**Kick-off: two-column welding positioner**

A young company that equips small fabrication shops wants us to build its first product. Its customers weld skid and machine frames, and lose hours turning them by crane. They need a two-column welding positioner: the frame is fastened between two turning plates, raised, and turned until each seam lies flat. Three shops are waiting for first units, and we plan for 40 pairs a year.

**Work**
- 1,000 kg for the pair, fixtures included: 500 kg on each plate, acting up to 100 mm in front of its face.
- 1,000 N m of turning torque at each plate.
- Frames 1.2 to 1.9 m long. One person must be able to move one column to suit the length.
- Turning axis at any height from 900 to 1,600 mm. Those 700 mm may take a minute, and half a turn 40 seconds.
- Both ends stay together within 10 mm and 1 degree. Nothing may sink or turn when power fails.
- Existing fixtures use M10 T-slot bolts to DIN 787, in six equally spaced directions, 80 to 180 mm from the axis.
- Welding return of 350 A at 60 percent duty. It must not pass through bearings.

**Place**
- A dry welding shop with spatter and grinding dust, and a flat concrete floor that we may not drill.
- Supply is a 400 V, 16 A three-phase socket.
- In working position, no wider than 950 mm, loose floor cables aside, and no higher than 2,550 mm.
- Each column at most 550 kg, for the delivery lorry's tail-lift.

**Money and means**
The pair should cost us no more than €13,000 to build. We have the usual machine builder's shop: machining, sheet and plate work, welding, coating and electrical assembly. Regular suppliers cover foundry work, forging, plastics, rubber, gears, heat treatment and circuit boards. The first shops can't wait for long-lead tooling.

# The design

**What the load does to a column**

Each plate carries 500 kg, or 4.9 kN, 100 mm ahead of its face. I put the face 285 mm ahead of the lifting line, so the load's lever is 385 mm and its moment 1.9 kN m. I estimate 175 kg for the parts that rise with the work. That makes the lift 6.6 kN and the moment about 2.2 kN m.

One driven end and an idling tail would be cheaper, but the full turning torque would then pass through the customer's half-welded frame. I drive both plates and both lifts. The two columns are the same machine, one turned half round, so 40 pairs become 80 alike. That serves the price. Only one gets a towing jack; the other carries the operator's controls.

The floor can't be drilled, so legs must hold the column up. The flat of each sole reaches 562 mm ahead of the lifting line, 177 mm beyond the load. The leg tips end 523 mm ahead of the face, so two columns can close to 1,046 mm, inside the shortest frame. The soles span 860 mm. With about 9.5 kN standing on them, tipping sideways takes 9.5 × 0.43 = 4.1 kN m, against 1 kN m from the plate.

**Lifting without sinking**

A hydraulic cylinder can creep down, and two are hard to keep level. A ball screw runs back: 6.6 kN on a 10 mm lead gives 10 N m at the shaft, held by the brake alone, and it costs more. The price and the power-failure rule both point to a rolled Tr40x7 screw. Its lead angle is 3.5 degrees, so it should hold by itself, and the motor has a spring brake too.

A 0.75 kW motor gives 5.1 N m. Through a 10:1 worm gearbox at 0.84, and a screw at 0.3, that is 5.1 × 10 × 0.84 × 2π × 0.3 / 0.007 = 11.5 kN. I rate it at 10 kN. Speed is 1,400 / 10 × 7 / 60 = 16 mm/s. An in-line gearmotor about 460 mm long, on a 40 mm bridge over the top plate at 2,038 mm, would reach 2,538 mm and leave 12 mm for its hood and the fan's air. The worm gearbox lets the motor lie flat, and the hood ends at 2,288 mm.

The screw hangs from a tapered roller bearing, so the load keeps it straight. The carriage only rests on the bronze nut. If it comes down on an obstacle, the nut sinks away and opens a switch; it has 7 mm to sink before the screw could push the carriage down. An equal safety nut follows 6 mm below, and a second switch reports wear.

**A column the carriage can run inside**

A slit square tube would spring open, and I couldn't weld guides accurately inside it. I use two folded channels of 6 mm S235, each with a bright 40 mm square guide bar welded in before the column is closed by a strip behind. The section is 240 × 180 mm, with an 80 mm slot for a carriage neck 74 mm wide. Its inertia without the strip is about 28 × 10⁶ mm⁴, so 2.2 kN m bends it to only 9 MPa. Double the wall would add about 70 kg, nearly all my reserve under the tail-lift limit.

Hardened rollers 525 mm apart take the moment: 2.2 / 0.525 = 4.2 kN a pair. Plain slides at a friction of 0.2 would add 1.7 kN to the lift; the rollers' lined bushes add about 0.3 kN. Acetal pads guide the carriage sideways.

Cross channels folded from 6 mm S355MC join column and legs. The foot plate's wings close them into boxes. The plate parts are laser-cut, folded where needed and welded, with no press tools, so they won't hold up the first units.

**Turning slowly under an off-centre frame**

A worm gearbox big enough to carry the plate on its own shaft would be costly and loose. I use a bought ball slewing ring, 256 mm across the balls, with 93 worm teeth. The payload's moment there is 4.9 × 0.176 = 0.86 kN m, or 4 × 860 / (0.256 × 36) = 370 N on the worst ball; the weight itself adds about 5 × 4,900 / 36 = 680 N. Both are small for an 18 mm ball.

A bought 15:1 gearbox turns my own single-start worm, which drives the ring. A 0.55 kW motor gives 3.75 × 15 × 0.8 × 93 × 0.3 = 1,255 N m, at 1,400 / 15 / 93 = 1.0 rpm. The worm's 4.6 degree lead should lock, and a brake backs it up.

The housing joins a drum, a cross tube for the worm and a flat seat. Welded, it would be many pieces to set up and relieve. At 80 a year one simple sand-casting pattern with one core pays. It needs 1.5 degrees of draft, and machining stock on the seats. The 42CrMo4 worm is turned, its flanks hardened and polished, and its journals ground.

The faceplate is 500 mm across and 20 mm thick, with six 12 mm T-slots for the fixtures' bolts. A sprung copper shoe on a bronze disc takes the welding current at the centre, and a 50 mm² cable leads it to an insulated socket, past the balls.

**Moving one column**

A pallet-truck steering pump is cheap and comes with wheels and tiller. It lifts the back by 40 mm, 1,016 mm behind acetal rollers in the leg tips. A flat sole's front edge would then clear the floor by 2.5 mm. With the toe bent up, the lowest point clears by 8 mm.

**Wires to a moving carriage**

The carriage's cables run through a drag chain that hangs in a U beside the column. Five more links in each leg would let its loop down to 7 mm above the cross channel, where it could crush a finger; without them it stays at least 40 mm clear of the base and its gussets, and a finger needs 25 mm. The lift's own cables run down inside its back. Each cabinet holds two inverters, so speeds can be trimmed. The screw gives six pulses a turn, 1.2 mm each; the worm gives 64, or 0.06 degrees at the plate. The boards stop both columns at 5 mm or 0.3 degrees of difference.

**Putting it together**

Weld and coat the column, then lay it on trestles for the rollers and the foot bearing, which enters through the slot. Build the slewing drive apart. Weld the carriage first and mill its seats afterwards, so weld distortion is cut away. Bolt the drive on, lower the carriage in from the top, and wind the screw through the nuts. Top plate, gearmotor, hood, cabinet and chain follow. In service the turning gearmotor comes off once its three flange screws, its shaft's end screw and the chain tray's two screws are out and its cable is disconnected. A key reaches the guide pads through slots in the column.

**Check against the brief**

The model that follows doesn't yet have the slot's cover that I call for among the weak spots; it can't be released until that is in, the base's welds and S235 parts are worked out and the pair is priced.

- Payload: the lift meets it by calculation, about 6.9 kN needed and 10 kN rated. The base on an uneven floor is to be tested, at 125 percent load.
- Torque: met by calculation, 1,255 N m.
- Frame length: met, 1,046 to 2,154 mm between plates.
- Axis height: 805 to 1,805 mm between sensors, without the slot's cover. At 1,600 mm, 240 mm of slot is left above the neck; whether the cover fits into that is to be checked.
- Times: met at rated speed, 43 s for 700 mm and 30 s for half a turn.
- Fixtures: met; past the entry holes, the slots hold a bolt's head from about 70 to 200 mm.
- Width and height: met, 860 and 2,288 mm.
- Column mass: about 470 kg, and somewhat more with the jack. An estimate, to be weighed.
- Supply: met, 400 V through a 16 A plug; the four motors take 2 × (1.9 + 1.6) = 7 A at full load, and the two 24 V power supplies only 100 W each.
- Floor: met; the columns stand free.
- Tooling: no dies or moulds, but one casting pattern. Whether the first shops must wait for it isn't known until the foundry gives its lead time.
- Welding return: its path bypasses the bearings, as asked; its temperature is to be tested.
- Keeping together, holding without power and one-person towing: to be tested.
- Dust and spatter: not kept out yet. The rubber strip in the model covers only 46 mm of the 80 mm slot, so the missing cover must seal the rest, and then be tested.
- Cost: not costed, so the €13,000 isn't shown; parts and hours for the pair must be priced before release. Identical columns, folded plate, the rolled screw and the bought ring and jack serve it.

Some weak spots stay open. There are no levelling feet. If a column stands on its soles alone, I estimate 195 MPa at a cross channel's corner; this needs a strain test. S235 would give 235 / 195 = 1.2 against yield, too little margin under a raised frame. The channels' S355MC gives 355 / 195 = 1.8 and, unlike plain S355, takes their 8 mm bend radius. Their welds and the S235 parts they join must still be worked out for the same case. The pads' 0.5 mm of play lets the carriage rock sideways by 1.0 / 525 = 1.9 mrad each way, and the worm's 0.3 mm of backlash adds to it when the load passes over centre. The slot's edges leave less than a finger's gap, so motion lasts only while a button is held. That doesn't save a helper's fingers: the slot needs a cover that travels with the neck, clears the welding plug under it and opens for greasing the nuts. The cover's room at the top has to be worked out, and may cost some of the spare lift above 1,600 mm.

design.py (build123d, millimetres) builds the pieces and their assembly, and ends with product, the parts list, where each made piece names the folder of its shop programs. Its other words: bodies: what moves as one, the first standing still; joins: how the copies of a body hold; joints: a tree, each at 0 in the pose drawn; stops: copies that meet at the end of a range; loops: pins that close a linkage; couples: gears, screws, belts and cables; followers: pushed along until they touch; springs: their two ends; cables: drawn only; order: each copy with the way it comes from, and how far; show: about six seconds of the product at work; carries: the load of its use; yearly: how many are made in a year; spec: the ratings, loads, sizes and flows of such a product; drives: what moves each axis; tools: tool points with their payload. Part 1 of 5:

FILE: design.py
"""Two-column, two-axis welding positioner for 1,000 kg.

Both columns are the same machine; the left one is turned half round. In a column's own frame the lift screw
stands on the z axis, the work lies toward -x and the rotation gearmotor toward -y.
"""

import functools
import math

from build123d import *


# ---------------------------------------------------------------- layout
FACE_GAP = 2154  # between the two faceplates
FACE_X = -285  # faceplate's face, from the lift screw
AXIS_Z = 915
LIFT_RANGE, LIMIT_EARLY = (-125, 905), 15  # between the solid stops; the limit sensors act before them, 1,000 apart

# ---------------------------------------------------------------- column and base
COLUMN_D, COLUMN_W, COLUMN_H = 240, 180, 2010
WALL, WALL_R = 6, 8  # bent plate of column, legs and cross channels; inside radius
SLOT_W = 80
SOLE_T, SOLE_W, SOLE_X, SOLE_R = 8, 140, (-712, 504), 5
TOE_L, TOE_ANGLE, TOE_R = 150, 2.5, 10  # each sole's toe is bent up, and clears the floor by 8 when the column is towed
TOE_X, TOE_RISE = SOLE_X[0] + TOE_L, TOE_L * math.tan(math.radians(TOE_ANGLE))
COLUMN_TOP = SOLE_T + COLUMN_H
BACK_X = COLUMN_D / 2
BACK_IN = BACK_X - WALL
FOOT_LAP = 10
GUIDE_D, GUIDE_W, GUIDE_L, GUIDE_LEAD = 40, 40, 1670, 3
GUIDE_Y = COLUMN_W / 2 - WALL - GUIDE_W
LEG_W, LEG_H, LEG_X, LEG_Y, LEG_NOTCH, LEG_ARCH = 120, 80, (-808, 492), 360, 9, 15
LEG_TOP = SOLE_T + LEG_H
CASTOR_X, CASTOR_D, CASTOR_L, CASTOR_PIN = -776, 60, 106, 14
CASTOR_PLAY = 0.7  # between the leg and each E-clip, which takes up the welded leg's width and its coat
CASTOR_Z = CASTOR_D / 2  # level with the soles, so that the jack tips the column straight onto them
CROSS_W = 150
CROSS_L = LEG_Y - LEG_W / 2 - COLUMN_W / 2
WING_W, WING_END, WING_VENT = CROSS_W + 2 * FOOT_LAP, LEG_Y - SOLE_W / 2, 10  # the foot plate's wings close the cross channels into boxes
GUSSET_L, GUSSET_H, GUSSET_X = 270, 178, 61
PLATE = 12  # lugs, carriage and stops
LUG_L, LUG_W = 200, 50
LUG_BOLTS = (80, 120)  # a dowel stands between each pair
STOP_D = 45
CLIP_W, CLIP_H, CLIP_L, CLIP_Z = 44, 17, 16, (660, 1150, 1480, 1750)  # keep the cables off the carriage
BRACKET_T, BRACKET_R = 4, 4
HOOK_W, HOOK_Z, HOOK_BACK, HOOK_LIP, HOOK_EYE = 100, 996, 176, 40, 12
HOOK_OUT = 55  # all that rides on the carriage passes it by 25 or more, a finger's gap to ISO 13854
HOOK_BOLT_X, HOOK_BOLT_Z = 30, 1157
ACCESS_W, ACCESS_H, ACCESS_Z = 16, 48, 1080  # slots behind the hooks, through which a key reaches the pads' screws
PORT_W, PORT_H, PORT_Z = 34, 76, (915, 1915)  # cable ports in the column's back
STRIP_W, STRIP_T, STRIP_X, STRIP_END, STRIP_BOLT = 46, 2, -119, 12, 40
HOLDER_H, HOLDER_L, HOLDER_BOLTS = 56, 44, [(31, -12), (31, 12)]

# ---------------------------------------------------------------- head and lift drive
TOP_T, TOP_X, TOP_W = 20, (-112, 126), 326
TOP_Z = COLUMN_TOP + TOP_T
SKIN, SKIN_R, SKIN_GAP = 2, 2, 0.2  # hood and cabinet sheet; inside radius; gap at welded corners
HOOD_END, HOOD_H, HOOD_TAIL, HOOD_THROAT, HOOD_R = 405, 270, 144, 184, 30
HOOD_SIDE_BOLTS, HOOD_FRONT_BOLTS = (-100, 7, 114), (-123, -41, 41, 123)
LEDGE_L, LEDGE_W, LEDGE_H = 220, 14, 20  # the hood rests on these while its screws are out
SCREW_D, SCREW_LEAD, SCREW_CLEAR, SCREW_FOOT = 40, 7, 0.5, 24  # Tr40x7 to DIN 103
JOURNAL_D, SHAFT_D = 30, 25  # bearing journals; gearbox shafts
KEY_W, KEY_H, KEY_L, KEY_SUNK = 8, 7, 50, 4  # DIN 6885 A
TAPER_D, TAPER_T, TAPER_CONE, TAPER_CUP = 62, 17.25, 16, 14  # bearing 30206
HEAD_BALL_D, HEAD_BALL_W = 55, 13  # bearing 6006
FOOT_BALL_D, FOOT_BALL_W = 47, 12  # bearing 6005
HEAD_SPIGOT, HEAD_FLANGE, HEAD_FLANGE_T, HEAD_PCD, HEAD_RIB, HEAD_DROP = 80, 120, 12, 100, 5, 2
HEAD_BALL_Z = COLUMN_TOP - HEAD_DROP
HEAD_PLAY = 0.45  # end play of the ball bearing under the rib; the bearings' width tolerances leave 0.13 of it at least
HEAD_CUP_Z = HEAD_BALL_Z + HEAD_BALL_W + HEAD_PLAY + HEAD_RIB
SPACER_L = HEAD_PLAY + HEAD_RIB + TAPER_T - TAPER_CONE
SHIELD_T = 0.3  # sheet seal ring over the tapered bearing, which is packed with grease
LOCK_NUT_D, LOCK_NUT_H = 44, 10.7  # GUK M30x1.5
FIT, PIN_FIT = 0.014, 0.02  # interference of the bearings' seats (k5, N7); the m6 dowels' holes are reamed so much under size
PIN_PLAY, PIN_SLOT = 0.03, 12  # each pair of dowels enters a round hole and a slot that points at it, both so much over size
FLOAT = 1  # each gearbox's hollow shaft slides so far each way on its key, and takes no thrust
LOCK_T = 0.8  # safety washers to DIN 9250
FOOT_D, FOOT_SPIGOT, FOOT_SPIGOT_L, FOOT_H, FOOT_SEAT, FOOT_PCD = 76, 48, 5, 34, 18, 64  # the foot housing passes the column's slot
BRIDGE_W, BRIDGE_H, BRIDGE_TOP, BRIDGE_L, BRIDGE_BOLTS = 110, 40, 170, 270, (35, 118)
PULSE_D, PULSE_ROOT, PULSE_EYE, PULSE_TEETH = 72, 50, 12.5, 6
SENSOR_L, SENSOR_W, SENSOR_BOLTS, SENSOR_GAP, SENSOR_PLATE_T = 40, 18, 8, 2, 5
SENSOR_EYE = 15  # its active face, from its middle, at the end away from its lead
SWITCH_D, SWITCH_L, PLUNGER_D, PLUNGER_OUT = 12, 45, 6, 6.5  # final limit switches, M12x1; they open after 2 of their travel
SWITCH_AT = (84, -31)  # the upper one, over a side plate of the carriage

# Worm gearboxes: shaft distance, half length, top, half width, motor face, half sleeve, spigot, bolt circle, worm.
LIFT_BOX = dict(a=63, half=72, top=102, wide=52, face=95, sleeve=56, spigot=80, pcd=95, worm=30)
TURN_BOX = dict(a=50, half=60, top=84, wide=42.5, face=80, sleeve=46, spigot=70, pcd=85, worm=26)
# Brake motors, IEC 80 B14 and IEC 71 B14: diameter, length, cowl, flange, terminal box's reach, its gland's place and way, bosses for feet.
LIFT_MOTOR = dict(d=150, length=260, cowl=65, flange=120, box=125, gland=((60, -99, -42), (0, 0, -1)), feet=(90, 146))
TURN_MOTOR = dict(d=126, length=225, cowl=62, flange=105, box=106, gland=((105, -92, -30), (1, 0, 0)), feet=())
LIFT_RATIO, TURN_RATIO = 10, 15
LIFT_BOX_Z = TOP_Z + BRIDGE_H + LIFT_BOX["wide"]
SCREW_TOP = LIFT_BOX_Z + LIFT_BOX["sleeve"] + FLOAT
PULSE_X = -(PULSE_D / 2 + SENSOR_GAP + SENSOR_L / 2)

# ---------------------------------------------------------------- carriage, heights from the turning axis
CHEEK_Y = 25  # inner face of each side plate
CHEEK_OUT = CHEEK_Y + PLATE
NECK_Z = (-235, 178)
CHEEK_BACK, CHEEK_FRONT, CHEEK_LOW = 94, -92, -410
CHEEK_TOP = COLUMN_TOP - AXIS_Z - LIFT_RANGE[1]
STOP_Z = AXIS_Z + LIFT_RANGE[0] + CHEEK_LOW
TIE_Z = (-380, 170)
LIMIT_Y = CHEEK_Y + PLATE / 2  # they watch a side plate's back edge, and a driver passes the lift screw
LIMIT_Z = (STOP_Z + LIMIT_EARLY + SENSOR_EYE, COLUMN_TOP - LIMIT_EARLY - SENSOR_EYE)
ROLLER_D, ROLLER_W, AXLE_D, BUSH_D, THRUST_T, THRUST_D = 69.8, 25, 25, 28, 6.5, 38
ROLLER_PLAY = 0.7  # end play of each roller, which takes up the welded carriage's width and its coat
ROLLER_X = (GUIDE_D + ROLLER_D) / 2
AXLES = [(ROLLER_X, 160), (-ROLLER_X, -365)]
AXLE_END, AXLE_THREAD_L = CHEEK_OUT + THRUST_T + ROLLER_W + ROLLER_PLAY, 16
PAD_L, PAD_D, PAD_H, PAD_TONGUE, PAD_PLAY, PAD_BOLTS = 60, 32, 30, 30, 0.5, (37, 16)
PAD_SHIM = 1  # changed for a thinner or thicker one to set the play in the welded column
LOAD_L, LOAD_W, LOAD_T, SCREW_HOLE = 120, 84, 18, 46
NUT_D, NUT_GAP, NUT_TURNS, RING_T = 76, 6, 11, 6
NUT_H = NUT_TURNS * SCREW_LEAD - NUT_GAP  # the two nuts stand whole pitches apart
NUT_ROOT, NUT_ROOT_W = SCREW_D + 2 * SCREW_CLEAR, 2.6
NUT_KEY, NUT_KEY_X, NUT_KEY_SUNK, NUT_PLAY = 16, 38, 3, 0.7
NUT_FREE = 7  # the nuts can sink so far from under a carriage that has come to rest on something
NUT_KEY_L = NUT_KEY_SUNK + RING_T + 2 * NUT_H + NUT_GAP + NUT_FREE
NUT_PIN_D, NUT_PIN_L, NUT_PIN_SUNK, NUT_PIN_ANGLE = 8, 35, 12, 210  # stands out of the safety nut, between the lift-off and the wear switch
NUT_SWITCH_R, LIFT_OFF_GAP = 56, 0.5
KEEPER_T, KEEPER_ARM_W, KEEPER_ARM_Y, KEEPER_ARM_H = 6, 24, -58, 71  # its arm is bent up and over the pin
FELT_D, FELT_T = 52, 5  # felt ring to DIN 5419
RING_Z = CHEEK_LOW - LOAD_T - RING_T
KEEPER_Z = CHEEK_LOW - LOAD_T + NUT_KEY_SUNK - NUT_KEY_L - KEEPER_T
CONDUIT_D, CONDUIT_WALL, CONDUIT_R, CONDUIT_ENDS = 12, 1.5, 24, (-146, -445)  # takes the switches' leads through the column's slot, behind a side plate's edge
SOCKET_L, SOCKET_D, SOCKET_PIN = 32, 22, 17  # the welding socket: its plate, its bush and its brass

# ---------------------------------------------------------------- slewing drive, depths from the faceplate's face
FACE_D, FACE_T = 500, 20
TEE_COUNT, TEE_W, TEE_HEAD, TEE_DEEP, TEE_ENTRY, TEE_R = 6, 12, 20, 8, 26, (46, 206)  # DIN 650 12, for DIN 787 M10 bolts
FACE_PCD, FACE_HOLES, FACE_FIRST, FACE_SUNK = 368, 32, 7, 12.5
FACE_PIN_R, PIN_D = 100, 10
INDEX_PCD, INDEX_ANGLE, INDEX_GAP, INDEX_HOLE, INDEX_DEEP = 280, 208, 1, 14, 6  # a hole in the gear ring's back faces the index sensor once a turn
FLANGE_D, FLANGE_RIM, FLANGE_HUB, FLANGE_END = 430, 33, 400, 50
FLANGE_POCKET_D, FLANGE_POCKET = 256, 32
DRUM_D, DRUM_FRONT, DRUM_BACK, DRUM_EDGE_R, DRAFT = 448, 35, 112, 8, 1.5
DRUM_IN, DRUM_FLOOR, SEAL_D, SEAL_T, SEAL_SEAT = 408, 101, 420, 10, 12
MOUNT_D, MOUNT_Z, MOUNT_PCD, MOUNT_HOLES, MOUNT_EYE, MOUNT_PIN_R = 356, 119, 322, 32, 90, 140
NECK_X = FACE_X + MOUNT_Z + PLATE
RING_BORE, RING_RACE, RING_BALL, RING_BALLS, RING_PILOT = 184, 256, 18, 36, 344
INNER_Z, INNER_PCD, INNER_SUNK, OUTER_Z, OUTER_PCD, RING_BOLTS = (52, 100), 216, 16, (46, 98), 304, 12
HUB_Z = 96  # top of the spigot that centres the inner ring
MODULE, TEETH, TEETH_W, PRESSURE, BACKLASH = 4, 93, 32, 20, 0.3
WORM_PITCH_D, WORM_L, WORM_ROOT, WORM_GROOVE, WORM_NECK, WORM_SEAL_D = 50, 84, 40.4, 3, 38, 28
WORM_LEAD, WORM_D = math.pi * MODULE, WORM_PITCH_D + 2 * MODULE
WORM_DROP, WORM_DEPTH = (MODULE * TEETH + WORM_PITCH_D) / 2, 82
TUBE_D, TUBE_END, TUBE_ROOM, TUBE_SEAT = 92, 170, 66, 45
WORM_SHOULDER, WINDOW_Z = 145, 54
CAP_T, CAP_PCD, NOSE_D, NOSE_L = 10, 77, 50, 70
NOSE_BORE, NOSE_WALL, CAP_SHIM = 40, 8, 0.5  # the nose holds the encoder; the shim sets the play of the worm's bearings
ENCODER_D, ENCODER_L, ENCODER_HEAD, ENCODER_GAP = 18, 52, 6, 1  # M18x1; it reads a magnet on the worm's tail
CAP_SPIGOT = TUBE_END - WORM_SHOULDER - TAPER_T
DRIVE_T, DRIVE_HALF, DRIVE_TOP, DRIVE_SUNK, TORQUE_T = 12, 58, 50, 8.5, 10
DRIVE_BOLTS = [(-44, -44), (44, -44), (49, 38)]
LIP_D, LIP_T = 47, 7  # shaft seal 28x47x7 to DIN 3760
TURN_BOX_Z = TUBE_END + DRIVE_T + TORQUE_T + TURN_BOX["wide"]
WORM_STEP = TURN_BOX_Z - TURN_BOX["sleeve"] - FLOAT
WORM_END = TURN_BOX_Z + TURN_BOX["sleeve"] + FLOAT
WORM_TAIL = -(WORM_SHOULDER + TAPER_CONE + 1)
END_WASHER_D, END_WASHER_T = 34, 4
NIPPLE_Z, NIPPLE_L, TUBE_NIPPLE_X = 77, 6, 135
TUBE_CLIP_TILT, LOOM_CLIP_Z, LEAD_CLIP_Z, CLIP_THREAD_L = 55, (105, 62), (-45, -150), 7  # clips for the sensors' leads, along the worm tube
RACE_WAY, RACE_EYE = 4, 18  # the raceway's grease passage, and its nipple's hole in the mount plate
DISC_D, DISC_PCD, DISC_T, SHOE_D, SHOE_T, STEM_D, STEM_END = 84, 62, 12, 46, 14, 16, 136  # welding return
RETURN_D = 13.5  # welding cable H01N2-D 50 mm2, from the shoe to the socket
SLEEVE_D, SLEEVE_FLANGE, SLEEVE_T = 30, 50, 8
SHOE_PIN_R, SHOE_PIN_D, SHOE_PIN_L, SHOE_PIN_SUNK = 18, 5, 45, 9  # keeps the shoe from turning
SHOE_Z = FLANGE_POCKET + DISC_T
SHOE_LIFT = HUB_Z - (SHOE_Z + SHOE_T - SHOE_PIN_SUNK + SHOE_PIN_L)
SPRING_D, SPRING_WIRE, SPRING_COILS, SPRING_FREE = 24, 2.5, 5, 40
SPRING_L = HUB_Z - SLEEVE_T - SHOE_Z - SHOE_T

# ---------------------------------------------------------------- drag chain and pendant
CHAIN_X, CHAIN_Y, CHAIN_W, CHAIN_H, CHAIN_PITCH = 24, -125, 45, 25, 33
CHAIN_DOWN, CHAIN_UP = 14, 6  # straight links in each leg; at its lowest the loop clears the gussets by more than a finger's gap
CHAIN_LOOP, CHAIN_CORNER = 9, 3  # pins that share the half turn at the bottom, and the quarter turn onto the tray
END_L, END_FLOOR, END_BOLT, CHAIN_BOLT = 39, 4, 21, 10  # end links
RELIEF_L, RELIEF_T, RELIEF_BOLT, RELIEF_SQUEEZE = 12, 3, 33, 2.5  # the clamp that grips all cables in each end link
RELIEF_X = END_L - RELIEF_L / 2
# The chain's cables: diameter, place across the chain, and height over the tray
CHAIN_CABLES = {"motor": (8, 7, 18), "sensors": (7, -2, 10), "pendant": (7, -10.5, 10), "earth": (3, 13.5, 10)}
LEAD_D, LOOM_D, DOOR_LOOM_D, P_CLIP_T, P_CLIP_W, P_CLIP_OFF = 3.5, 7.6, 10.4, 1, 10, 7.5  # a sensor's lead, the bundles, and their clips
TRAY_Z = AXIS_Z - WORM_DROP - TURN_BOX["half"]
TRAY_X, TRAY_Y, TRAY_NOSE = (-255, 66), (-255, -200), (-122, -292)
JUNCTION_AT, JUNCTION_L, JUNCTION_W, JUNCTION_H, JUNCTION_LAP = (-112, -175), 56, 30, 20, 3  # the sensors' junction box, on a tab of the tray
JUNCTION_PLUGS, JUNCTION_BOLTS, JUNCTION_PLUG_OUT = [(12 * k - 18, 5) for k in range(4)], [(-20, -9), (20, -9)], (14, 11)
FOOT_BOLTS, FOOT_WALL = (40, 35), 6  # the size 050 gearbox's foot holes, 80 by 70
ANCHOR_H, ANCHOR_X = 30, (CHAIN_X - 50, CHAIN_X + 42)
PENDANT_L, PENDANT_W, PENDANT_T, PENDANT_AT, PENDANT_LEAN = 195, 54, 44, (-161, 655), 20
REST_W, REST_SPAN = 44, (-78, 46)  # the plate under the pendant's magnet backs all its buttons

# ---------------------------------------------------------------- cabinet: x across, y up, z out from the column
CAB_W, CAB_H, CAB_D, CAB_Z, CAB_LIP = 330, 424, 187, 1220, 26
DOOR_D, DOOR_GAP, GASKET_T = 15, 1.5, 4
DOOR_Z = CAB_D + GASKET_T + SKIN
DOOR_W, DOOR_H = CAB_W + 2 * (DOOR_GAP + SKIN), CAB_H + 2 * (DOOR_GAP + SKIN)
HINGE_D, HINGE_L, HINGE_Y = 10, 60, 140
HINGE_AT = (-DOOR_W / 2 - HINGE_D / 2 - 1, DOOR_Z - DOOR_D)
LOCK_AT, LOCK_STEM, LOCK_BAR, LOCK_BAR_D, CATCH_T = (150, 0), 8, 18, 4, 3  # quarter-turn fastener
BUTTON_AT, BUTTON_HOLE = (80, 145), 22.5
DIAL_AT, DIAL_D, DIAL_TURN, DIAL_TICKS = (80, 70), 44, 135, 11  # turning speed, on the right door
SELECTOR_AT, SELECTOR_TURN, HOME_AT = (80, 10), 45, (80, -40)  # left, both or right column, and the home and reset key, on the right door
MAIN_AT, MAIN_SHAFT_HOLE, MAIN_BOLT, MAIN_TURN = (-26, 100), 12, 18, 90  # the main switch, 36 by 36 fixing, in each cabinet's wall on the machine's far side
MAIN_BODY, MAIN_PLATE_W, MAIN_PLATE_T = (48, 54, 50), 64, 4
LOOP_Y, LOOP_DROP, LOOP_WALL_Z, LOOP_DOOR_X, DOOR_CLIP_AT = -40, 105, 150, -115, (-15, 70)  # the door's wires hang in a loop between two clips
TRIM_SPAN, TRIM_T, TRIM_GRIP = (-180, 20), 1.5, 8  # edge trim on the lip beside that loop
VENT_HOLE, VENT_W, VENT_Z, FAN_Y, OUTLET_Y, VENT_SEAT = 92, 116, 96, -136, 128, 1
LIGHT_AT, LIGHT_HOLE = (-100, 32), 16
GLANDS = {"Small gland": (25, [(-60, 62), (-5, 62)]), "Large gland": (32, [(40, 62), (86, 62)])}
# What passes each gland's seal: diameter and place from the gland's middle, out from the column and across
SEALS = {"Chain seal": [(8, 5, 0), (7, -2.6, 4.6), (7, -2.6, -4.6), (3, -7.5, 0)],
         "Lift seal": [(10, 0, -4), (4, -6.3, 2), (4, 6.3, 2), (4, -2.3, 6.3), (4, 2.3, 6.3)], "Thick seal": [(18, 0, 0)], "Thin seal": [(7, 0, 0)]}
CAB_BOLTS, PANEL_POSTS = (25, 170), (125, 172)
PANEL_W, PANEL_H, PANEL_Z = 270, 364, 10
PANEL_TOP = PANEL_Z + BRACKET_T
RAIL_W, RAIL_H, RAIL_END = 35, 7.5, 15  # top-hat rail to EN 60715
# Middle and length; the terminals on the last one stand 60 above the glands, where the cables are unsheathed and fanned out
RAILS = {"Rail": (72.5, 128, 125), "Short rail": (71, 2, 85), "Long rail": (13, -110, 185)}
RAIL_TOP = PANEL_TOP + RAIL_H
BOARD_W, BOARD_H, BOARD_T, BOARD_AT, BOARD_EDGE, BOARD_POST = 160, 76, 1.6, (-53, -24), 5, 14
BOARD_HOLES = [(sx * (BOARD_W / 2 - BOARD_EDGE), sy * (BOARD_H / 2 - BOARD_EDGE)) for sx in (-1, 0, 1) for sy in (-1, 1)]
# Switchgear: rail, place along it, width, height, depth
GEAR = {"Control breaker": ("Rail", 26.5, 18, 82, 70), "Motor breaker": ("Rail", 58.5, 45, 90, 75), "Power supply": ("Rail", 104, 45, 75, 100),
        "Safety relay": ("Short rail", 47.5, 22, 99, 105), "Stop contactor": ("Short rail", 81.5, 45, 77, 86), "Terminal row": ("Long rail", 13, 168, 61, 75)}
CLAMP, CLAMP_X = (6, 44, 30), [(14, 130), (33, 107.5), (-75, 101)]  # end clamps: size, and places on each rail
INVERTER, INVERTER_BOLT, INVERTER_EAR = (68, 110, 130), 61, 3
INVERTERS = {"Inverter": (-96, 102), "Lift inverter": (-26, 102)}  # 50 of free air above, and only the flat board below

# ---------------------------------------------------------------- towing jack, left column only
JACK_X, ARM_Z, ARM_T, ARM_W, ARM_END, RIB_L, RIB_H = 213, 327, 20, 80, 24, 55, 100
FORK_Z, FORK_W, FORK_BOLT, FORK_CAP = 172, 100, 41, 44
BARREL_D, BARREL_Z, RAM_D = 60, (165, 278), 26
JACK_RANGE, STEER, TILLER_DOWN = (-40, 7), 60, 70
WHEEL_D, WHEEL_W, WHEEL_Y, WHEEL_X, WHEEL_PIN = 160, 45, 27, 27, 20
TILLER_AT, TILLER_LEAN, TILLER_L, GRIP_L, GRIP_W = (77, 292), 4.3, 450, 160, 280
PLUG_AT, PLUG_R = (470, -255), 31

# ---------------------------------------------------------------- threads and screws
PITCH = {3: 0.5, 4: 0.7, 5: 0.8, 6: 1, 8: 1.25, 10: 1.5, 12: 1.75, 16: 2}
CORE = {3: 2.5, 4: 3.3, 5: 4.2, 6: 5, 8: 6.8, 10: 8.5, 12: 10.2, 16: 14}
CLEAR = {3: 3.4, 4: 4.5, 5: 5.5, 6: 6.6, 8: 9, 10: 11, 12: 13.5}
HEAD = {3: 5.5, 4: 7, 5: 8.5, 6: 10, 8: 13, 10: 16, 12: 18}
SINK = {6: 11, 8: 15, 10: 18, 12: 20}
SUNK_HEAD = 2.24  # diameters
DRILL_PAST = 4  # pitches of core hole under a blind thread
POINT, JOBBER_POINT = 140, 118  # drill points
EDGE_BREAK = 0.3  # cut edges that a hand meets are chamfered, ground or tumbled so much before coating


# ================================================================ sketch and feature helpers
def bends(points, closed=True):
    """For each corner (point, radius): where its arc starts, passes and ends."""
    out = []
    for k, (p, r) in enumerate(points):
        if not r or not closed and k in (0, len(points) - 1):
            out.append((p, None, p))
            continue
        a, b = (points[k - 1][0] - p).normalized(), (points[(k + 1) % len(points)][0] - p).normalized()
        half = math.acos(max(-1, min(1, a.dot(b)))) / 2
        out.append((p + a * (r / math.tan(half)), p + (a + b).normalized() * (r / math.sin(half) - r), p + b * (r / math.tan(half))))
    return out


def outline(points):
    """A face inside corners (x, y) or (x, y, radius)."""
    corners, edges = bends([(Vector(p[0], p[1]), p[2] if len(p) > 2 else 0) for p in points]), []
    for (a, mid, b), (c, _, _) in zip(corners, corners[1:] + corners[:1]):
        if mid is not None:
            edges.append(Edge.make_three_point_arc(a, mid, b))
        if (c - b).length > 1e-6:
            edges.append(Edge.make_line(b, c))
    face = Face(Wire(edges))
    return face if face.normal_at().Z > 0 else -face


def bent(points, t, r):
    """The section of a bent sheet: one surface runs through the points, the metal lies to its left."""
    ways = [(Vector(*b) - Vector(*a)).normalized() for a, b in zip(points, points[1:])]
    near, far = [], []
    for p, a, b in zip(points, [ways[0], *ways], [*ways, ways[-1]]):
        turn = a.cross(b).Z
        shift = Vector(-a.Y - b.Y, a.X + b.X) * (t / (1 + a.dot(b)))
        near.append((*p, 0 if abs(turn) < 1e-9 else r + t * (turn > 0)))
        far.append((p[0] + shift.X, p[1] + shift.Y, 0 if abs(turn) < 1e-9 else r + t * (turn < 0)))
    return outline(near + far[::-1])


def spin(points, mode=Mode.ADD, at=Location()):
    """Revolves corners (radius, z[, edge radius]) about z."""
    add(at * Solid.revolve(Plane.XZ * outline(points), 360, Axis.Z), mode=mode)


def rod(d, z0, z1, mode=Mode.ADD, at=Location()):
    add(at * Solid.make_cylinder(d / 2, z1 - z0, Plane.XY.offset(z0)), mode=mode)


def block(xs, ys, zs, mode=Mode.ADD, at=Location(), r=0):
    """A box between the limits, its upright edges rounded."""
    face = outline([(xs[0], ys[0], r), (xs[1], ys[0], r), (xs[1], ys[1], r), (xs[0], ys[1], r)])
    add(at * Solid.extrude(Pos(0, 0, zs[0]) * face, (0, 0, zs[1] - zs[0])), mode=mode)


def both(v):
    return (-v, v)


def four(x, y):
    return [(sx * x, sy * y) for sx in (-1, 1) for sy in (-1, 1)]


def circle(pcd, count, first=0):
    return [(pcd / 2 * math.cos(a := math.radians(first + 360 * k / count)), pcd / 2 * math.sin(a)) for k in range(count)]


def facing(point, way):
    """A place at the point whose z looks along the way."""
    return Plane(origin=point, z_dir=way).location


def up(points, z):
    return [Pos(x, y, z) for x, y in points]


def down(points, z):
    return [Pos(x, y, z) * Rot(180, 0, 0) for x, y in points]


def cut(places, points):
    tool = Solid.revolve(Plane.XZ * outline(points), 360, Axis.Z)
    add([p * tool for p in places], mode=Mode.SUBTRACT)


def holes(places, d, depth):
    cut(places, [(0, 0), (d / 2, 0), (d / 2, -depth), (0, -depth)])


def counterbores(places, m, sunk, depth):
    cut(places, [(0, 0), (SINK[m] / 2, 0), (SINK[m] / 2, -sunk), (CLEAR[m] / 2, -sunk), (CLEAR[m] / 2, -depth), (0, -depth)])


def countersinks(places, m, depth):
    """For ISO 10642."""
    cut(places, [(0, 0), (SUNK_HEAD * m / 2, 0), (CLEAR[m] / 2, (CLEAR[m] - SUNK_HEAD * m) / 2), (CLEAR[m] / 2, -depth), (0, -depth)])


def point_of(d, angle=POINT):
    return d / 2 / math.tan(math.radians(angle / 2))


def blind_threads(places, m, depth):
    end = depth + DRILL_PAST * PITCH[m]
    cut(places, [(0, 0), (m / 2, 0), (m / 2, -depth), (CORE[m] / 2, -depth), (CORE[m] / 2, -end), (0, -end - point_of(CORE[m]))])


def dowel_seats(pins, z, depth, blind=False):
    """A round hole for the first dowel, and for the second a slot that points at it."""
    r, (x, y) = (PIN_D + PIN_PLAY) / 2, pins[1]
    cut(up(pins[:1], z), [(0, 0), (r, 0), (r, -depth), (0, -depth - blind * point_of(PIN_D))])
    block(both(PIN_SLOT / 2), both(r), (-depth, 0), Mode.SUBTRACT, Pos(x, y, z) * Rot(0, 0, math.degrees(math.atan2(y, x))), r)


def clip_eye(bore):
    """The middle of a P-clip's loop, from its screw; the cable runs along y."""
    return Pos(P_CLIP_OFF + bore / 2, 0, P_CLIP_T + bore / 2)


def tube_section(bore, d, z0, z1, edge=0.5):
    """Corners of a ring with all four edges broken."""
    a, b = bore / 2, d / 2
    return [(a + edge, z0), (b - edge, z0), (b, z0 + edge), (b, z1 - edge), (b - edge, z1), (a + edge, z1), (a, z1 - edge), (a, z0 + edge)]


def pin_section(d, z0, z1, edge=0.8):
    return [(0, z0), (d / 2 - edge, z0), (d / 2, z0 + edge), (d / 2, z1 - edge), (d / 2 - edge, z1), (0, z1)]


def keyseat(middle):
    """The seat of a DIN 6885 A key on the +x side of a 25 shaft along z."""
    ends = [(-KEY_W / 2, -KEY_L / 2), (KEY_W / 2, -KEY_L / 2), (KEY_W / 2, KEY_L / 2), (-KEY_W / 2, KEY_L / 2)]
    seat = Plane.YZ.offset(SHAFT_D / 2 - KEY_SUNK) * Pos(0, middle) * outline([(*p, KEY_W / 2) for p in ends])
    extrude(seat, amount=KEY_H, dir=(1, 0, 0), mode=Mode.SUBTRACT)


# ================================================================ column and base
def make_column_side():
    """A channel standing on z = 0, its web's outer face on y = 0."""
    lip = (COLUMN_W - SLOT_W) / 2
    with BuildPart() as part:
        with BuildSketch():
            add(bent([(-BACK_X, lip), (-BACK_X, 0), (BACK_X, 0), (BACK_X, lip)], WALL, WALL_R))
        extrude(amount=COLUMN_H)
        with BuildSketch(Plane.XZ):
            with Locations([(x, ACCESS_Z - SOLE_T) for x in both(PAD_BOLTS[0])]):
                SlotOverall(ACCESS_H, ACCESS_W, rotation=90)
        extrude(amount=-WALL, mode=Mode.SUBTRACT)
        holes(HOOK_THREADS, 6, WALL)
    return part.part


HOOK_THREADS = [facing((x, 0, HOOK_BOLT_Z - SOLE_T), (0, -1, 0)) for x in both(HOOK_BOLT_X)]
CABINET_THREADS = [(x, CAB_Z + y) for x, y in four(*CAB_BOLTS)]
LIMIT_THREADS = [(LIMIT_Y, z + s) for z in LIMIT_Z for s in both(SENSOR_BOLTS)]


def make_column_back():
    """The strip between the two channels; y is the height above the floor."""
    with BuildPart() as part:
        with BuildSketch():
            with Locations((0, SOLE_T + COLUMN_H / 2)):
                Rectangle(SLOT_W, COLUMN_H)
            with Locations([(0, z) for z in PORT_Z]):
                SlotOverall(PORT_H, PORT_W, rotation=90, mode=Mode.SUBTRACT)
        extrude(amount=WALL)
        holes(up(CABINET_THREADS, WALL), 6, WALL)
        holes(up(LIMIT_THREADS, WALL), 4, WALL)
    return part.part


def make_guide_bar():
    """Its three running faces have a lead-in at the top."""
    with BuildPart() as part:
        with BuildSketch():
            Rectangle(GUIDE_D, GUIDE_W)
        extrude(amount=GUIDE_L)
        chamfer(part.edges().group_by(Axis.Z)[-1].sort_by(Axis.Y)[1:], GUIDE_LEAD)
    return part.part


HOLDER_X = STRIP_X + STRIP_T
HOLDER_HOLES = [(HOLDER_X + x, y) for x, y in HOLDER_BOLTS]
FOOT_THREADS, FOOT_THREAD_L = circle(FOOT_PCD, 4, 45), 10


def make_foot_plate():
    """A cross: its wings lie under the cross channels and butt against the soles."""
    with BuildPart() as part:
        with BuildSketch() as sketch:
            RectangleRounded(COLUMN_D + 2 * FOOT_LAP, COLUMN_W + 2 * FOOT_LAP, FOOT_LAP)
            Rectangle(WING_W, 2 * WING_END)
            fillet([v for v in sketch.vertices() if abs(abs(v.X) - WING_W / 2) < 0.01 and abs(v.Y) < WING_END - 1], 2 * FOOT_LAP)
            Circle(FOOT_SPIGOT / 2, mode=Mode.SUBTRACT)
            with Locations([(0, y) for y in both((COLUMN_W + CROSS_L) / 2)]):
                Circle(WING_VENT / 2, mode=Mode.SUBTRACT)
        extrude(amount=SOLE_T)
        chamfer(part.edges().filter_by(GeomType.CIRCLE).group_by(Axis.Z)[-1].sort_by(SortBy.RADIUS)[-1], 0.5)
        countersinks(down(FOOT_THREADS + HOLDER_HOLES, 0), 6, SOLE_T)
    return part.part


def make_sole():
    with BuildPart() as part:
        with BuildSketch(Plane.XZ):
            add(bent([(SOLE_X[0], TOE_RISE), (TOE_X, 0), (SOLE_X[1], 0)], SOLE_T, TOE_R))
        extrude(amount=SOLE_W / 2, both=True)
        fillet([e for e in part.edges().filter_by(GeomType.LINE) if abs(e.length - SOLE_T) < 0.01], SOLE_R)
    return part.part


def make_leg():
    """A channel open to the sole, whose toe it follows; cut back at the tip for its roller."""
    shift = SOLE_T * math.tan(math.radians(TOE_ANGLE / 2))
    with BuildPart() as part:
        with BuildSketch(Plane.YZ.offset(LEG_X[0])):
            add(bent([(LEG_W / 2, 0), (LEG_W / 2, LEG_H), (-LEG_W / 2, LEG_H), (-LEG_W / 2, 0)], WALL, WALL_R))
        extrude(amount=LEG_X[1] - LEG_X[0])
        with BuildSketch(Plane.XZ):
            add(outline([(LEG_X[0], 0), (TOE_X + shift, 0), (SOLE_X[0] + shift, TOE_RISE), (SOLE_X[0] - LEG_NOTCH, LEG_ARCH, 6), (CASTOR_X + CASTOR_D / 2, LEG_ARCH, 10),
                         (CASTOR_X + CASTOR_PIN, LEG_NOTCH, 10), (LEG_X[0] + LEG_NOTCH, LEG_NOTCH, 10), (LEG_X[0], 2 * LEG_NOTCH)]))
            with Locations((CASTOR_X, CASTOR_Z - SOLE_T)):
                Circle((CASTOR_PIN + 0.3) / 2)
        extrude(amount=LEG_W / 2, both=True, mode=Mode.SUBTRACT)
    return part.part


def make_cross_channel():
    with BuildPart() as part:
        with BuildSketch(Plane.XZ):
            add(bent([(CROSS_W / 2, 0), (CROSS_W / 2, LEG_H), (-CROSS_W / 2, LEG_H), (-CROSS_W / 2, 0)], WALL, WALL_R))
        extrude(amount=CROSS_L)
    return part.part


def make_gusset():
    nose = 8
    with BuildPart() as part:
        with BuildSketch():
            Polygon((nose, 0), (GUSSET_L - nose, 0), (GUSSET_L - nose, nose), (nose, GUSSET_H - nose), (0, GUSSET_H - nose), (0, nose), align=None)
        extrude(amount=SOLE_T)
    return part.part


LUG_THREADS = [(x, LUG_BOLTS[1] - COLUMN_W / 2) for x in both(LUG_BOLTS[0])]
LUG_PIN, TOP_PINS = [(0, LUG_BOLTS[1] - COLUMN_W / 2)], [(0, y) for y in both(LUG_BOLTS[1])]


def make_head_lug():
    with BuildPart() as part:
        with BuildSketch():
            add(outline([(-LUG_L / 2, 0), (LUG_L / 2, 0), (LUG_L / 2, LUG_W, 12), (-LUG_L / 2, LUG_W, 12)]))
        extrude(amount=PLATE)
        holes(up(LUG_THREADS, PLATE), 10, PLATE)
        holes(up(LUG_PIN, PLATE), PIN_D - PIN_FIT, PLATE)
    return part.part


def make_stop_block():
    """Stands on the foot plate under a side plate of the carriage; y is the height above the floor."""
    with BuildPart() as part:
        with BuildSketch():
            add(outline([(0, SOLE_T), (0, STOP_Z), (-STOP_D, STOP_Z, 4), (-STOP_D, SOLE_T, 4)]))
        extrude(amount=PLATE)
    return part.part


def make_cable_clip():
    with BuildPart() as part:
        with BuildSketch(Plane.XZ):
            add(bent([(CLIP_W / 2, 0), (CLIP_W / 2, CLIP_H), (-CLIP_W / 2, CLIP_H), (-CLIP_W / 2, 0)], SKIN, SKIN_R))
        extrude(amount=CLIP_L / 2, both=True)
    return part.part


LEG_ROLLER = tube_section(CASTOR_PIN + 0.2, CASTOR_D, -CASTOR_L / 2, CASTOR_L / 2, 1)


def make_leg_roller():
    with BuildPart() as part:
        spin(LEG_ROLLER)
    return part.part


LEG_CLIP_Y, LEG_CLIP_T, LEG_CLIP_D = LEG_W / 2 + CASTOR_PLAY, 1.2, 10  # E-clip DIN 6799 10
LEG_AXLE, LEG_GROOVE_W = pin_section(CASTOR_PIN, *both(LEG_W / 2 + 4.5)), LEG_CLIP_T + 0.05


def make_leg_axle():
    with BuildPart() as part:
        spin(LEG_AXLE)
        for side in both(1):
            near, far = side * LEG_CLIP_Y, side * (LEG_CLIP_Y + LEG_GROOVE_W)
            spin([(LEG_CLIP_D / 2, near), (CASTOR_PIN, near), (CASTOR_PIN, far), (LEG_CLIP_D / 2, far)], Mode.SUBTRACT)
    return part.part


def make_cable_hook():
    """Its back lies on y = 0 and its shelf on z = 0."""
    with BuildPart() as part:
        with BuildSketch(Plane.YZ):
            add(bent([(-HOOK_OUT, HOOK_LIP), (-HOOK_OUT, 0), (0, 0), (0, HOOK_BACK)], BRACKET_T, BRACKET_R))
        extrude(amount=HOOK_W / 2, both=True)
        fillet([e for e in part.edges().filter_by(Axis.Y) if e.center().Z > HOOK_LIP - 1], 6)
        holes([facing((x, -BRACKET_T, HOOK_BOLT_Z - HOOK_Z), (0, -1, 0)) for x in both(HOOK_BOLT_X)], CLEAR[6], BRACKET_T)
        holes([facing((0, -HOOK_OUT, HOOK_LIP - 14), (0, -1, 0))], HOOK_EYE, BRACKET_T)
    return part.part


ANCHOR_OUT = -CHAIN_Y - CHAIN_H / 2 - COLUMN_W / 2
ANCHOR_UP = (END_BOLT + RELIEF_X) / 2
ANCHOR_HOLES = [facing((CHAIN_X + x, -ANCHOR_OUT, z - ANCHOR_UP), (0, -1, 0)) for z, span in ((END_BOLT, CHAIN_BOLT), (RELIEF_X, RELIEF_BOLT)) for x in both(span)]


def make_chain_anchor():
    with BuildPart() as part:
        with BuildSketch():
            add(bent([(ANCHOR_X[0], 0), (ANCHOR_X[0], -ANCHOR_OUT), (ANCHOR_X[1], -ANCHOR_OUT)], BRACKET_T, BRACKET_R))
        extrude(amount=ANCHOR_H / 2, both=True)
        holes(ANCHOR_HOLES, CLEAR[5], BRACKET_T)
    return part.part


STRIP_THREAD = [facing((0, 0, STRIP_BOLT), (-1, 0, 0))]


def make_strip_holder():
    with BuildPart() as part:
        with BuildSketch(Plane.XZ):
            add(bent([(0, HOLDER_H), (0, 0), (HOLDER_L, 0)], WALL, WALL_R))
        extrude(amount=STRIP_W / 2, both=True)
        holes(up(HOLDER_BOLTS, WALL), 6, WALL)
        holes(STRIP_THREAD, 6, WALL)
    return part.part


def make_cover_strip():
    with BuildPart() as part:
        with BuildSketch():
            Rectangle(STRIP_W, COLUMN_H - 2 * STRIP_END)
            with Locations([(0, y) for y in both(COLUMN_H / 2 - STRIP_BOLT)]):
                Circle(CLEAR[6] / 2, mode=Mode.SUBTRACT)
        extrude(amount=STRIP_T)
    return part.part


# ================================================================ head and lift drive
HOOD_THREADS = [facing((x, s * TOP_W / 2, TOP_T / 2), (0, s, 0)) for s in both(1) for x in HOOD_SIDE_BOLTS]
HOOD_THREADS += [facing((TOP_X[0], y, TOP_T / 2), (-1, 0, 0)) for y in HOOD_FRONT_BOLTS]
HOOD_THREAD_L = 12
HEAD_THREADS = circle(HEAD_PCD, 4)


def make_top_plate():
    with BuildPart() as part:
        with BuildSketch():
            with Locations((sum(TOP_X) / 2, 0)):
                RectangleRounded(TOP_X[1] - TOP_X[0], TOP_W, 3)
            Circle(HEAD_SPIGOT / 2, mode=Mode.SUBTRACT)
        extrude(amount=TOP_T)
        chamfer(part.edges().filter_by(GeomType.CIRCLE).group_by(Axis.Z)[-1].sort_by(SortBy.RADIUS)[-1], 0.5)
        holes(up(four(*LUG_BOLTS), TOP_T), CLEAR[10], TOP_T)
        holes(up(HEAD_THREADS + four(*BRIDGE_BOLTS), TOP_T), 8, TOP_T)
        holes(up(HOLDER_HOLES, TOP_T), CLEAR[6], TOP_T)
        dowel_seats(TOP_PINS, TOP_T, TOP_T)
        holes(up([SWITCH_AT], TOP_T), SWITCH_D, TOP_T)
        blind_threads(HOOD_THREADS, 6, HOOD_THREAD_L)
    return part.part


def make_hood():
    """Top, front and two sides in one blank; z = 0 is its lower edge."""
    half, front, edge = TOP_W / 2 + SKIN, TOP_X[0] - SKIN, SKIN + SKIN_R
    with BuildPart() as part:
        with BuildSketch(Plane.YZ.offset(front + edge)):
            add(bent([(half, 0), (half, HOOD_H), (-half, HOOD_H), (-half, 0)], SKIN, SKIN_R))
        extrude(amount=HOOD_END - front - edge)
        with BuildSketch(Plane.XZ):
            add(bent([(front + 2 * edge, HOOD_H), (front, HOOD_H), (front, 0)], SKIN, SKIN_R))
        extrude(amount=half - edge, both=True)
        block((front, TOP_X[0]), both(TOP_W / 2 - SKIN_GAP), (0, HOOD_H - edge))
        for side in both(1):
            block((TOP_X[0] + SKIN_GAP, front + edge), sorted((side * half, side * TOP_W / 2)), (0, HOOD_H - edge))
        with BuildSketch(Plane.XZ):
            add(outline([(TOP_X[1], 0), (TOP_X[1], HOOD_H - HOOD_THROAT, HOOD_R), (HOOD_END, HOOD_H - HOOD_TAIL, HOOD_R), (HOOD_END, HOOD_H), (HOOD_END + 1, HOOD_H), (HOOD_END + 1, 0)]))
        extrude(amount=half, both=True, mode=Mode.SUBTRACT)
        holes([p * Pos(0, 0, SKIN) for p in HOOD_THREADS], CLEAR[6], SKIN)
    return part.part


def make_hood_ledge():
    """An angle whose back lies on y = 0 and whose foot stands on z = 0."""
    with BuildPart() as part:
        with BuildSketch(Plane.YZ):
            add(bent([(0, LEDGE_H), (0, 0), (LEDGE_W, 0)], SKIN, SKIN_R))
        extrude(amount=LEDGE_L / 2, both=True)
    return part.part


def head_housing_section():
    """z = 0 is the top plate's upper face. The ball bearing slides in its seat, and so carries no thrust."""
    low, rib, cup = HEAD_BALL_Z - TOP_Z, HEAD_CUP_Z - HEAD_RIB - TOP_Z, HEAD_CUP_Z - TOP_Z
    spigot, flange, ball, taper, eye = (HEAD_SPIGOT - 0.04) / 2, HEAD_FLANGE / 2, (HEAD_BALL_D + FIT) / 2, TAPER_D / 2, HEAD_BALL_D / 2 - 2.5
    return [(ball + 0.5, low), (spigot - 1, low), (spigot, low + 1), (spigot, 0), (flange - 0.5, 0), (flange, 0.5), (flange, HEAD_FLANGE_T - 0.5), (flange - 0.5, HEAD_FLANGE_T),
            (taper + 0.5, HEAD_FLANGE_T), (taper, HEAD_FLANGE_T - 0.5), (taper, cup), (eye, cup), (eye, rib), (ball, rib), (ball, low + 0.5)]


def make_head_housing():
    with BuildPart() as part:
        spin(head_housing_section())
        holes(up(HEAD_THREADS, HEAD_FLANGE_T), CLEAR[8], HEAD_FLANGE_T)
    return part.part


SPACER = tube_section(JOURNAL_D + 0.1, JOURNAL_D + 7, 0, SPACER_L, 0.3)  # the nut clamps it between the two inner rings


def make_bearing_spacer():
    with BuildPart() as part:
        spin(SPACER)
    return part.part


def foot_housing_section():
    """z = 0 lies on the foot plate."""
    seat, out, spigot, low = (FOOT_BALL_D - FIT) / 2, FOOT_D / 2, (FOOT_SPIGOT - 0.04) / 2, -FOOT_SPIGOT_L
    return [(seat - 3, low), (spigot - 0.5, low), (spigot, low + 0.5), (spigot, 0), (out - 0.5, 0), (out, 0.5), (out, FOOT_H - 1), (out - 1, FOOT_H),
            (seat + 0.5, FOOT_H), (seat, FOOT_H - 0.5), (seat, FOOT_SEAT), (seat - 3, FOOT_SEAT)]


def make_foot_housing():
    with BuildPart() as part:
        spin(foot_housing_section())
        blind_threads(down(FOOT_THREADS, 0), 6, FOOT_THREAD_L)
    return part.part


LIFT_BOX_BOLTS = circle(LIFT_BOX["pcd"], 4, 45)

def make_gearbox_bridge():
    crown = BRIDGE_TOP / 2 - BRACKET_T
    line = [(-BRIDGE_L / 2, 0), (-crown, 0), (-crown, BRIDGE_H - BRACKET_T), (crown, BRIDGE_H - BRACKET_T), (crown, 0), (BRIDGE_L / 2, 0)]
    with BuildPart() as part:
        with BuildSketch(Plane.YZ):
            add(bent(line, BRACKET_T, BRACKET_R))
        extrude(amount=BRIDGE_W / 2, both=True)
        holes([Pos(0, 0, BRIDGE_H)], LIFT_BOX["spigot"] + 0.5, BRACKET_T)
        holes(up(LIFT_BOX_BOLTS, BRIDGE_H), CLEAR[8], BRACKET_T)
        holes(up(four(*BRIDGE_BOLTS), BRACKET_T), CLEAR[8], BRACKET_T)
    return part.part


def make_pulse_wheel():
    with BuildPart() as part:
        with BuildSketch():
            Circle(PULSE_D / 2)
            with PolarLocations(PULSE_D / 2, PULSE_TEETH, 180 / PULSE_TEETH):
                Circle((PULSE_D - PULSE_ROOT) / 2, mode=Mode.SUBTRACT)
            Circle(PULSE_EYE / 2, mode=Mode.SUBTRACT)
        extrude(amount=PLATE)
    return part.part


SENSOR_PLATE_BOLTS = [p for p in LIFT_BOX_BOLTS if p[0] < 0]
PULSE_THREADS = [(PULSE_X + s, 0) for s in both(SENSOR_BOLTS)]


def make_sensor_plate():
    with BuildPart() as part:
        with BuildSketch():
            add(outline([(-22, -46, 4), (-22, 46, 4), (-48, 46, 8), (-80, 14, 4), (-80, -14, 4), (-48, -46, 8)]))
            Circle(LIFT_BOX["spigot"] / 2 + 0.5, mode=Mode.SUBTRACT)
        extrude(amount=SENSOR_PLATE_T)
        holes(up(SENSOR_PLATE_BOLTS, SENSOR_PLATE_T), CLEAR[8], SENSOR_PLATE_T)
        holes(up(PULSE_THREADS, SENSOR_PLATE_T), 4, SENSOR_PLATE_T)
    return part.part


# ================================================================ carriage
PAD_THREADS = [(-math.copysign(PAD_BOLTS[0], x), z + s) for x, z in AXLES for s in both(PAD_BOLTS[1])]


def make_carriage_side():
    """x as in the column, y the height above the turning axis."""
    shoulder = CHEEK_TOP - 8
    with BuildPart() as part:
        with BuildSketch():
            add(outline([(NECK_X, NECK_Z[0], 6), (CHEEK_FRONT, NECK_Z[0], 20), (CHEEK_FRONT, CHEEK_LOW, 12), (CHEEK_BACK, CHEEK_LOW), (CHEEK_BACK, CHEEK_TOP),
                         (50, CHEEK_TOP), (42, shoulder), (-60, shoulder, 12), (CHEEK_FRONT, NECK_Z[1], 20), (NECK_X, NECK_Z[1])]))
            with Locations((10, -100)):
                SlotOverall(300, 70, rotation=90, mode=Mode.SUBTRACT)  # saves weight
        extrude(amount=PLATE)
        holes(up(AXLES, PLATE), AXLE_D, PLATE)
        holes(up(PAD_THREADS, PLATE), 8, PLATE)
    return part.part


CONDUIT_CORNER = (CHEEK_FRONT - CONDUIT_D / 2, NECK_Z[0] - CONDUIT_D / 2)


def make_conduit():
    """Follows a side plate's front and the underside of its neck; x as in the column, y the height above the turning axis."""
    x, y = CONDUIT_CORNER
    with BuildPart() as part:
        with BuildLine() as path:
            FilletPolyline((x, CONDUIT_ENDS[1]), (x, y), (CONDUIT_ENDS[0], y), radius=CONDUIT_R)
        with BuildSketch(Plane(origin=(x, CONDUIT_ENDS[1], 0), z_dir=(0, 1, 0))):
            Circle(CONDUIT_D / 2)
            Circle(CONDUIT_D / 2 - CONDUIT_WALL, mode=Mode.SUBTRACT)
        sweep(path=path.line)
    return part.part


def make_socket_plate():
    with BuildPart() as part:
        with BuildSketch():
            Rectangle(SOCKET_L, 2 * CHEEK_Y)
            Circle((SOCKET_D + 0.5) / 2, mode=Mode.SUBTRACT)
        extrude(amount=BRACKET_T)
    return part.part


def make_carriage_tie():
    with BuildPart() as part:
        with BuildSketch():
            with Locations((0, sum(TIE_Z) / 2)):
                Rectangle(2 * CHEEK_Y, TIE_Z[1] - TIE_Z[0])
        extrude(amount=PLATE)
    return part.part


MOUNT_WELD = 7  # leg of the fillets at the side plates
MOUNT_BOLTS = [p for p in circle(MOUNT_PCD, MOUNT_HOLES) if abs(p[0]) > CHEEK_OUT + MOUNT_WELD + HEAD[12] / 2]
RACE_NIPPLE = [(INNER_PCD / 2, 0)]
MOUNT_PINS, INDEX_AT = [(x, 0) for x in both(MOUNT_PIN_R)], circle(INDEX_PCD, 1, INDEX_ANGLE)


def make_mount_plate():
    """Faced on z = 0 after welding."""
    with BuildPart() as part:
        with BuildSketch():
            Circle(MOUNT_D / 2)
            Circle(MOUNT_EYE / 2, mode=Mode.SUBTRACT)
        extrude(amount=PLATE)
        holes(up(MOUNT_BOLTS, PLATE), CLEAR[12], PLATE)
        dowel_seats(MOUNT_PINS, PLATE, PLATE)
        holes(up(INDEX_AT, PLATE), SWITCH_D, PLATE)
        holes(up(RACE_NIPPLE, PLATE), RACE_EYE, PLATE)
    return part.part


KEY_BOLTS, KEY_GROOVE = [(x, 0) for x in both(NUT_KEY_X)], NUT_KEY + 0.1


def make_load_plate():
    """The nut's seat on z = 0 and the groove for the two keys are milled after welding."""
    with BuildPart() as part:
        with BuildSketch():
            RectangleRounded(LOAD_L, LOAD_W, 5)
            Circle(SCREW_HOLE / 2, mode=Mode.SUBTRACT)
        extrude(amount=LOAD_T)
        block(both(LOAD_L / 2), both(KEY_GROOVE / 2), (0, NUT_KEY_SUNK), Mode.SUBTRACT)
        holes(up(KEY_BOLTS, LOAD_T), CLEAR[8], LOAD_T)
    return part.part


NUT_KEY_THREADS, NUT_KEY_THREAD_L = up([(0, 0)], NUT_KEY_L) + down([(0, 0)], 0), 18


def make_nut_key():
    with BuildPart() as part:
        with BuildSketch():
            Rectangle(NUT_KEY, NUT_KEY)
        extrude(amount=NUT_KEY_L)
        blind_threads(NUT_KEY_THREADS, 8, NUT_KEY_THREAD_L)
    return part.part


NUT_SWITCH_AT = circle(2 * NUT_SWITCH_R, 1, NUT_PIN_ANGLE)
KEEPER_ARM_X = NUT_SWITCH_AT[0][0]
KEEPER_THREADS = up(NUT_SWITCH_AT, KEEPER_T) + up(NUT_SWITCH_AT, KEEPER_ARM_H)  # the lift-off switch and the wear switch
KEEPER_CLIP = Plane(origin=(KEEPER_ARM_X + 4, KEEPER_ARM_Y, KEEPER_ARM_H / 2), x_dir=(-1, 0, 0), z_dir=(0, -1, 0)).location


def make_nut_keeper():
    front, back, half, tip = KEEPER_ARM_X - KEEPER_ARM_W / 2, LOAD_L / 2 - 8, LOAD_W / 2, NUT_SWITCH_AT[0][1] + KEEPER_ARM_W / 2
    with BuildPart() as part:
        with BuildSketch():
            add(outline([(front, -half), (back, -half, 20), (back, half, 20), (front, half, 20)]))
            Circle(SCREW_HOLE / 2 - 1, mode=Mode.SUBTRACT)
        extrude(amount=KEEPER_T)
        with BuildSketch(Plane.YZ.offset(front)):
            add(bent([(tip, KEEPER_ARM_H), (KEEPER_ARM_Y, KEEPER_ARM_H), (KEEPER_ARM_Y, 0), (-half, 0)], KEEPER_T, WALL_R))
        extrude(amount=KEEPER_ARM_W)
        fillet([e for e in part.edges().filter_by(Axis.Z) if abs(e.center().Y - tip) < 0.01 and e.center().Z > KEEPER_T], 10)
        holes(up(KEY_BOLTS, KEEPER_T), CLEAR[8], KEEPER_T)
        holes(KEEPER_THREADS, SWITCH_D, KEEPER_T)
        holes([KEEPER_CLIP], 4, KEEPER_T)
    return part.part


NUT = tube_section(SCREW_D, NUT_D, 0, NUT_H, 1)
NUT_SLOT_W, NUT_SLOT_X = NUT_KEY + 2 * NUT_PLAY, NUT_KEY_X - NUT_KEY / 2 - NUT_PLAY
NUT_PIN, NUT_NIPPLE = (Rot(0, 0, angle) * Pos(NUT_D / 2, 0, NUT_H / 2) * Rot(0, 90, 0) for angle in (NUT_PIN_ANGLE, 135))
NUT_NIPPLE_L = 8  # a grease gun reaches it beside the cover strip


def make_lift_nut():
    """Tr40x7 to DIN 103; the load nut and the safety nut are alike. Each floats between the two keys.

    The thread's root, 41 across, clears the screw's crests and carries the grease; it looks toward -x at z = 0.
    """
    root = Plane.XZ * outline([(r, z) for r, zs in ((SCREW_D / 2 - 1, both(NUT_ROOT_W / 2)), (NUT_ROOT / 2, both(-NUT_ROOT_W / 2))) for z in zs])
    turn = Solid.sweep(root, Wire([Edge.make_helix(SCREW_LEAD, SCREW_LEAD, SCREW_D / 2)]), is_frenet=True)
    with BuildPart() as part:
        spin(NUT)
        for k in range(-1, NUT_TURNS):
            add(Pos(0, 0, k * SCREW_LEAD) * Rot(0, 0, 180) * turn, mode=Mode.SUBTRACT, clean=False)
        for side in both(1):
            block(sorted((side * NUT_SLOT_X, side * NUT_D)), both(NUT_SLOT_W / 2), (0, NUT_H), Mode.SUBTRACT)
        holes([NUT_NIPPLE], CORE[6], NUT_D / 2)
        holes([NUT_NIPPLE], 6, NUT_NIPPLE_L)
        r, depth = (NUT_PIN_D - PIN_FIT) / 2, NUT_PIN_SUNK + 1
        cut([NUT_PIN], [(0, 0), (r, 0), (r, -depth), (0, -depth - point_of(NUT_PIN_D, JOBBER_POINT))])
    return part.part


ROLLER = tube_section(BUSH_D, ROLLER_D, 0, ROLLER_W, 1)
THRUST = tube_section(AXLE_D + 0.2, THRUST_D, 0, THRUST_T)
ROLLER_AXLE = pin_section(AXLE_D - 0.03, -AXLE_END, AXLE_END)
AXLE_THREADS = up([(0, 0)], AXLE_END) + down([(0, 0)], -AXLE_END)


def make_load_ring():
    """Lies on the load nut, round the felt that wipes the screw."""
    with BuildPart() as part:
        with BuildSketch():
            Circle(NUT_D / 2)
            Circle(FELT_D / 2, mode=Mode.SUBTRACT)
            with PolarLocations(NUT_SLOT_X + NUT_KEY / 2, 2):
                Rectangle(NUT_KEY, NUT_SLOT_W, mode=Mode.SUBTRACT)
        extrude(amount=RING_T)
    return part.part


def make_guide_roller():
    with BuildPart() as part:
        spin(ROLLER)
    return part.part


def make_thrust_washer():
    with BuildPart() as part:
        spin(THRUST)
    return part.part


def make_roller_axle():
    with BuildPart() as part:
        spin(ROLLER_AXLE)
        blind_threads(AXLE_THREADS, 8, AXLE_THREAD_L)
    return part.part


PAD_FACE = GUIDE_D / 2 + PAD_PLAY
PAD_SHOE = GUIDE_Y - CHEEK_OUT - PAD_SHIM - PAD_PLAY
PAD_SLEEVE_D, PAD_SLEEVE_L = 11, 18
PAD_SUNK = PAD_H - PAD_SLEEVE_L
PAD_HOLES = [(PAD_BOLTS[0], s) for s in both(PAD_BOLTS[1])]


def make_slide_pad():
    """Bears on two faces of the guide bar, whose middle lies on x = 0."""
    with BuildPart() as part:
        with BuildSketch(Plane.XZ):
            Polygon((PAD_FACE - PAD_TONGUE, 0), (PAD_FACE + PAD_D, 0), (PAD_FACE + PAD_D, PAD_H), (PAD_FACE, PAD_H), (PAD_FACE, PAD_SHOE), (PAD_FACE - PAD_TONGUE, PAD_SHOE), align=None)
        extrude(amount=PAD_L / 2, both=True)
        holes(up(PAD_HOLES, PAD_H), SINK[8], PAD_SUNK)
        holes(up(PAD_HOLES, PAD_H), PAD_SLEEVE_D, PAD_H)
    return part.part


def make_pad_shim():
    with BuildPart() as part:
        with BuildSketch():
            with Locations((PAD_FACE + (PAD_D - PAD_TONGUE) / 2, 0)):
                RectangleRounded(PAD_D + PAD_TONGUE, PAD_L, 2)
            with Locations(PAD_HOLES):
                Circle(8.4 / 2, mode=Mode.SUBTRACT)
        extrude(amount=PAD_SHIM)
    return part.part


# ================================================================ slewing drive: x across, y up, z the depth behind the face
TEE_ANGLES = [90 + 360 * k / TEE_COUNT for k in range(TEE_COUNT)]
FACE_BOLTS = [p for p in circle(FACE_PCD, FACE_HOLES, 90 + FACE_FIRST)
              if min(math.dist(p, q) for q in circle(FACE_PCD, TEE_COUNT, 90)) > SINK[12]]
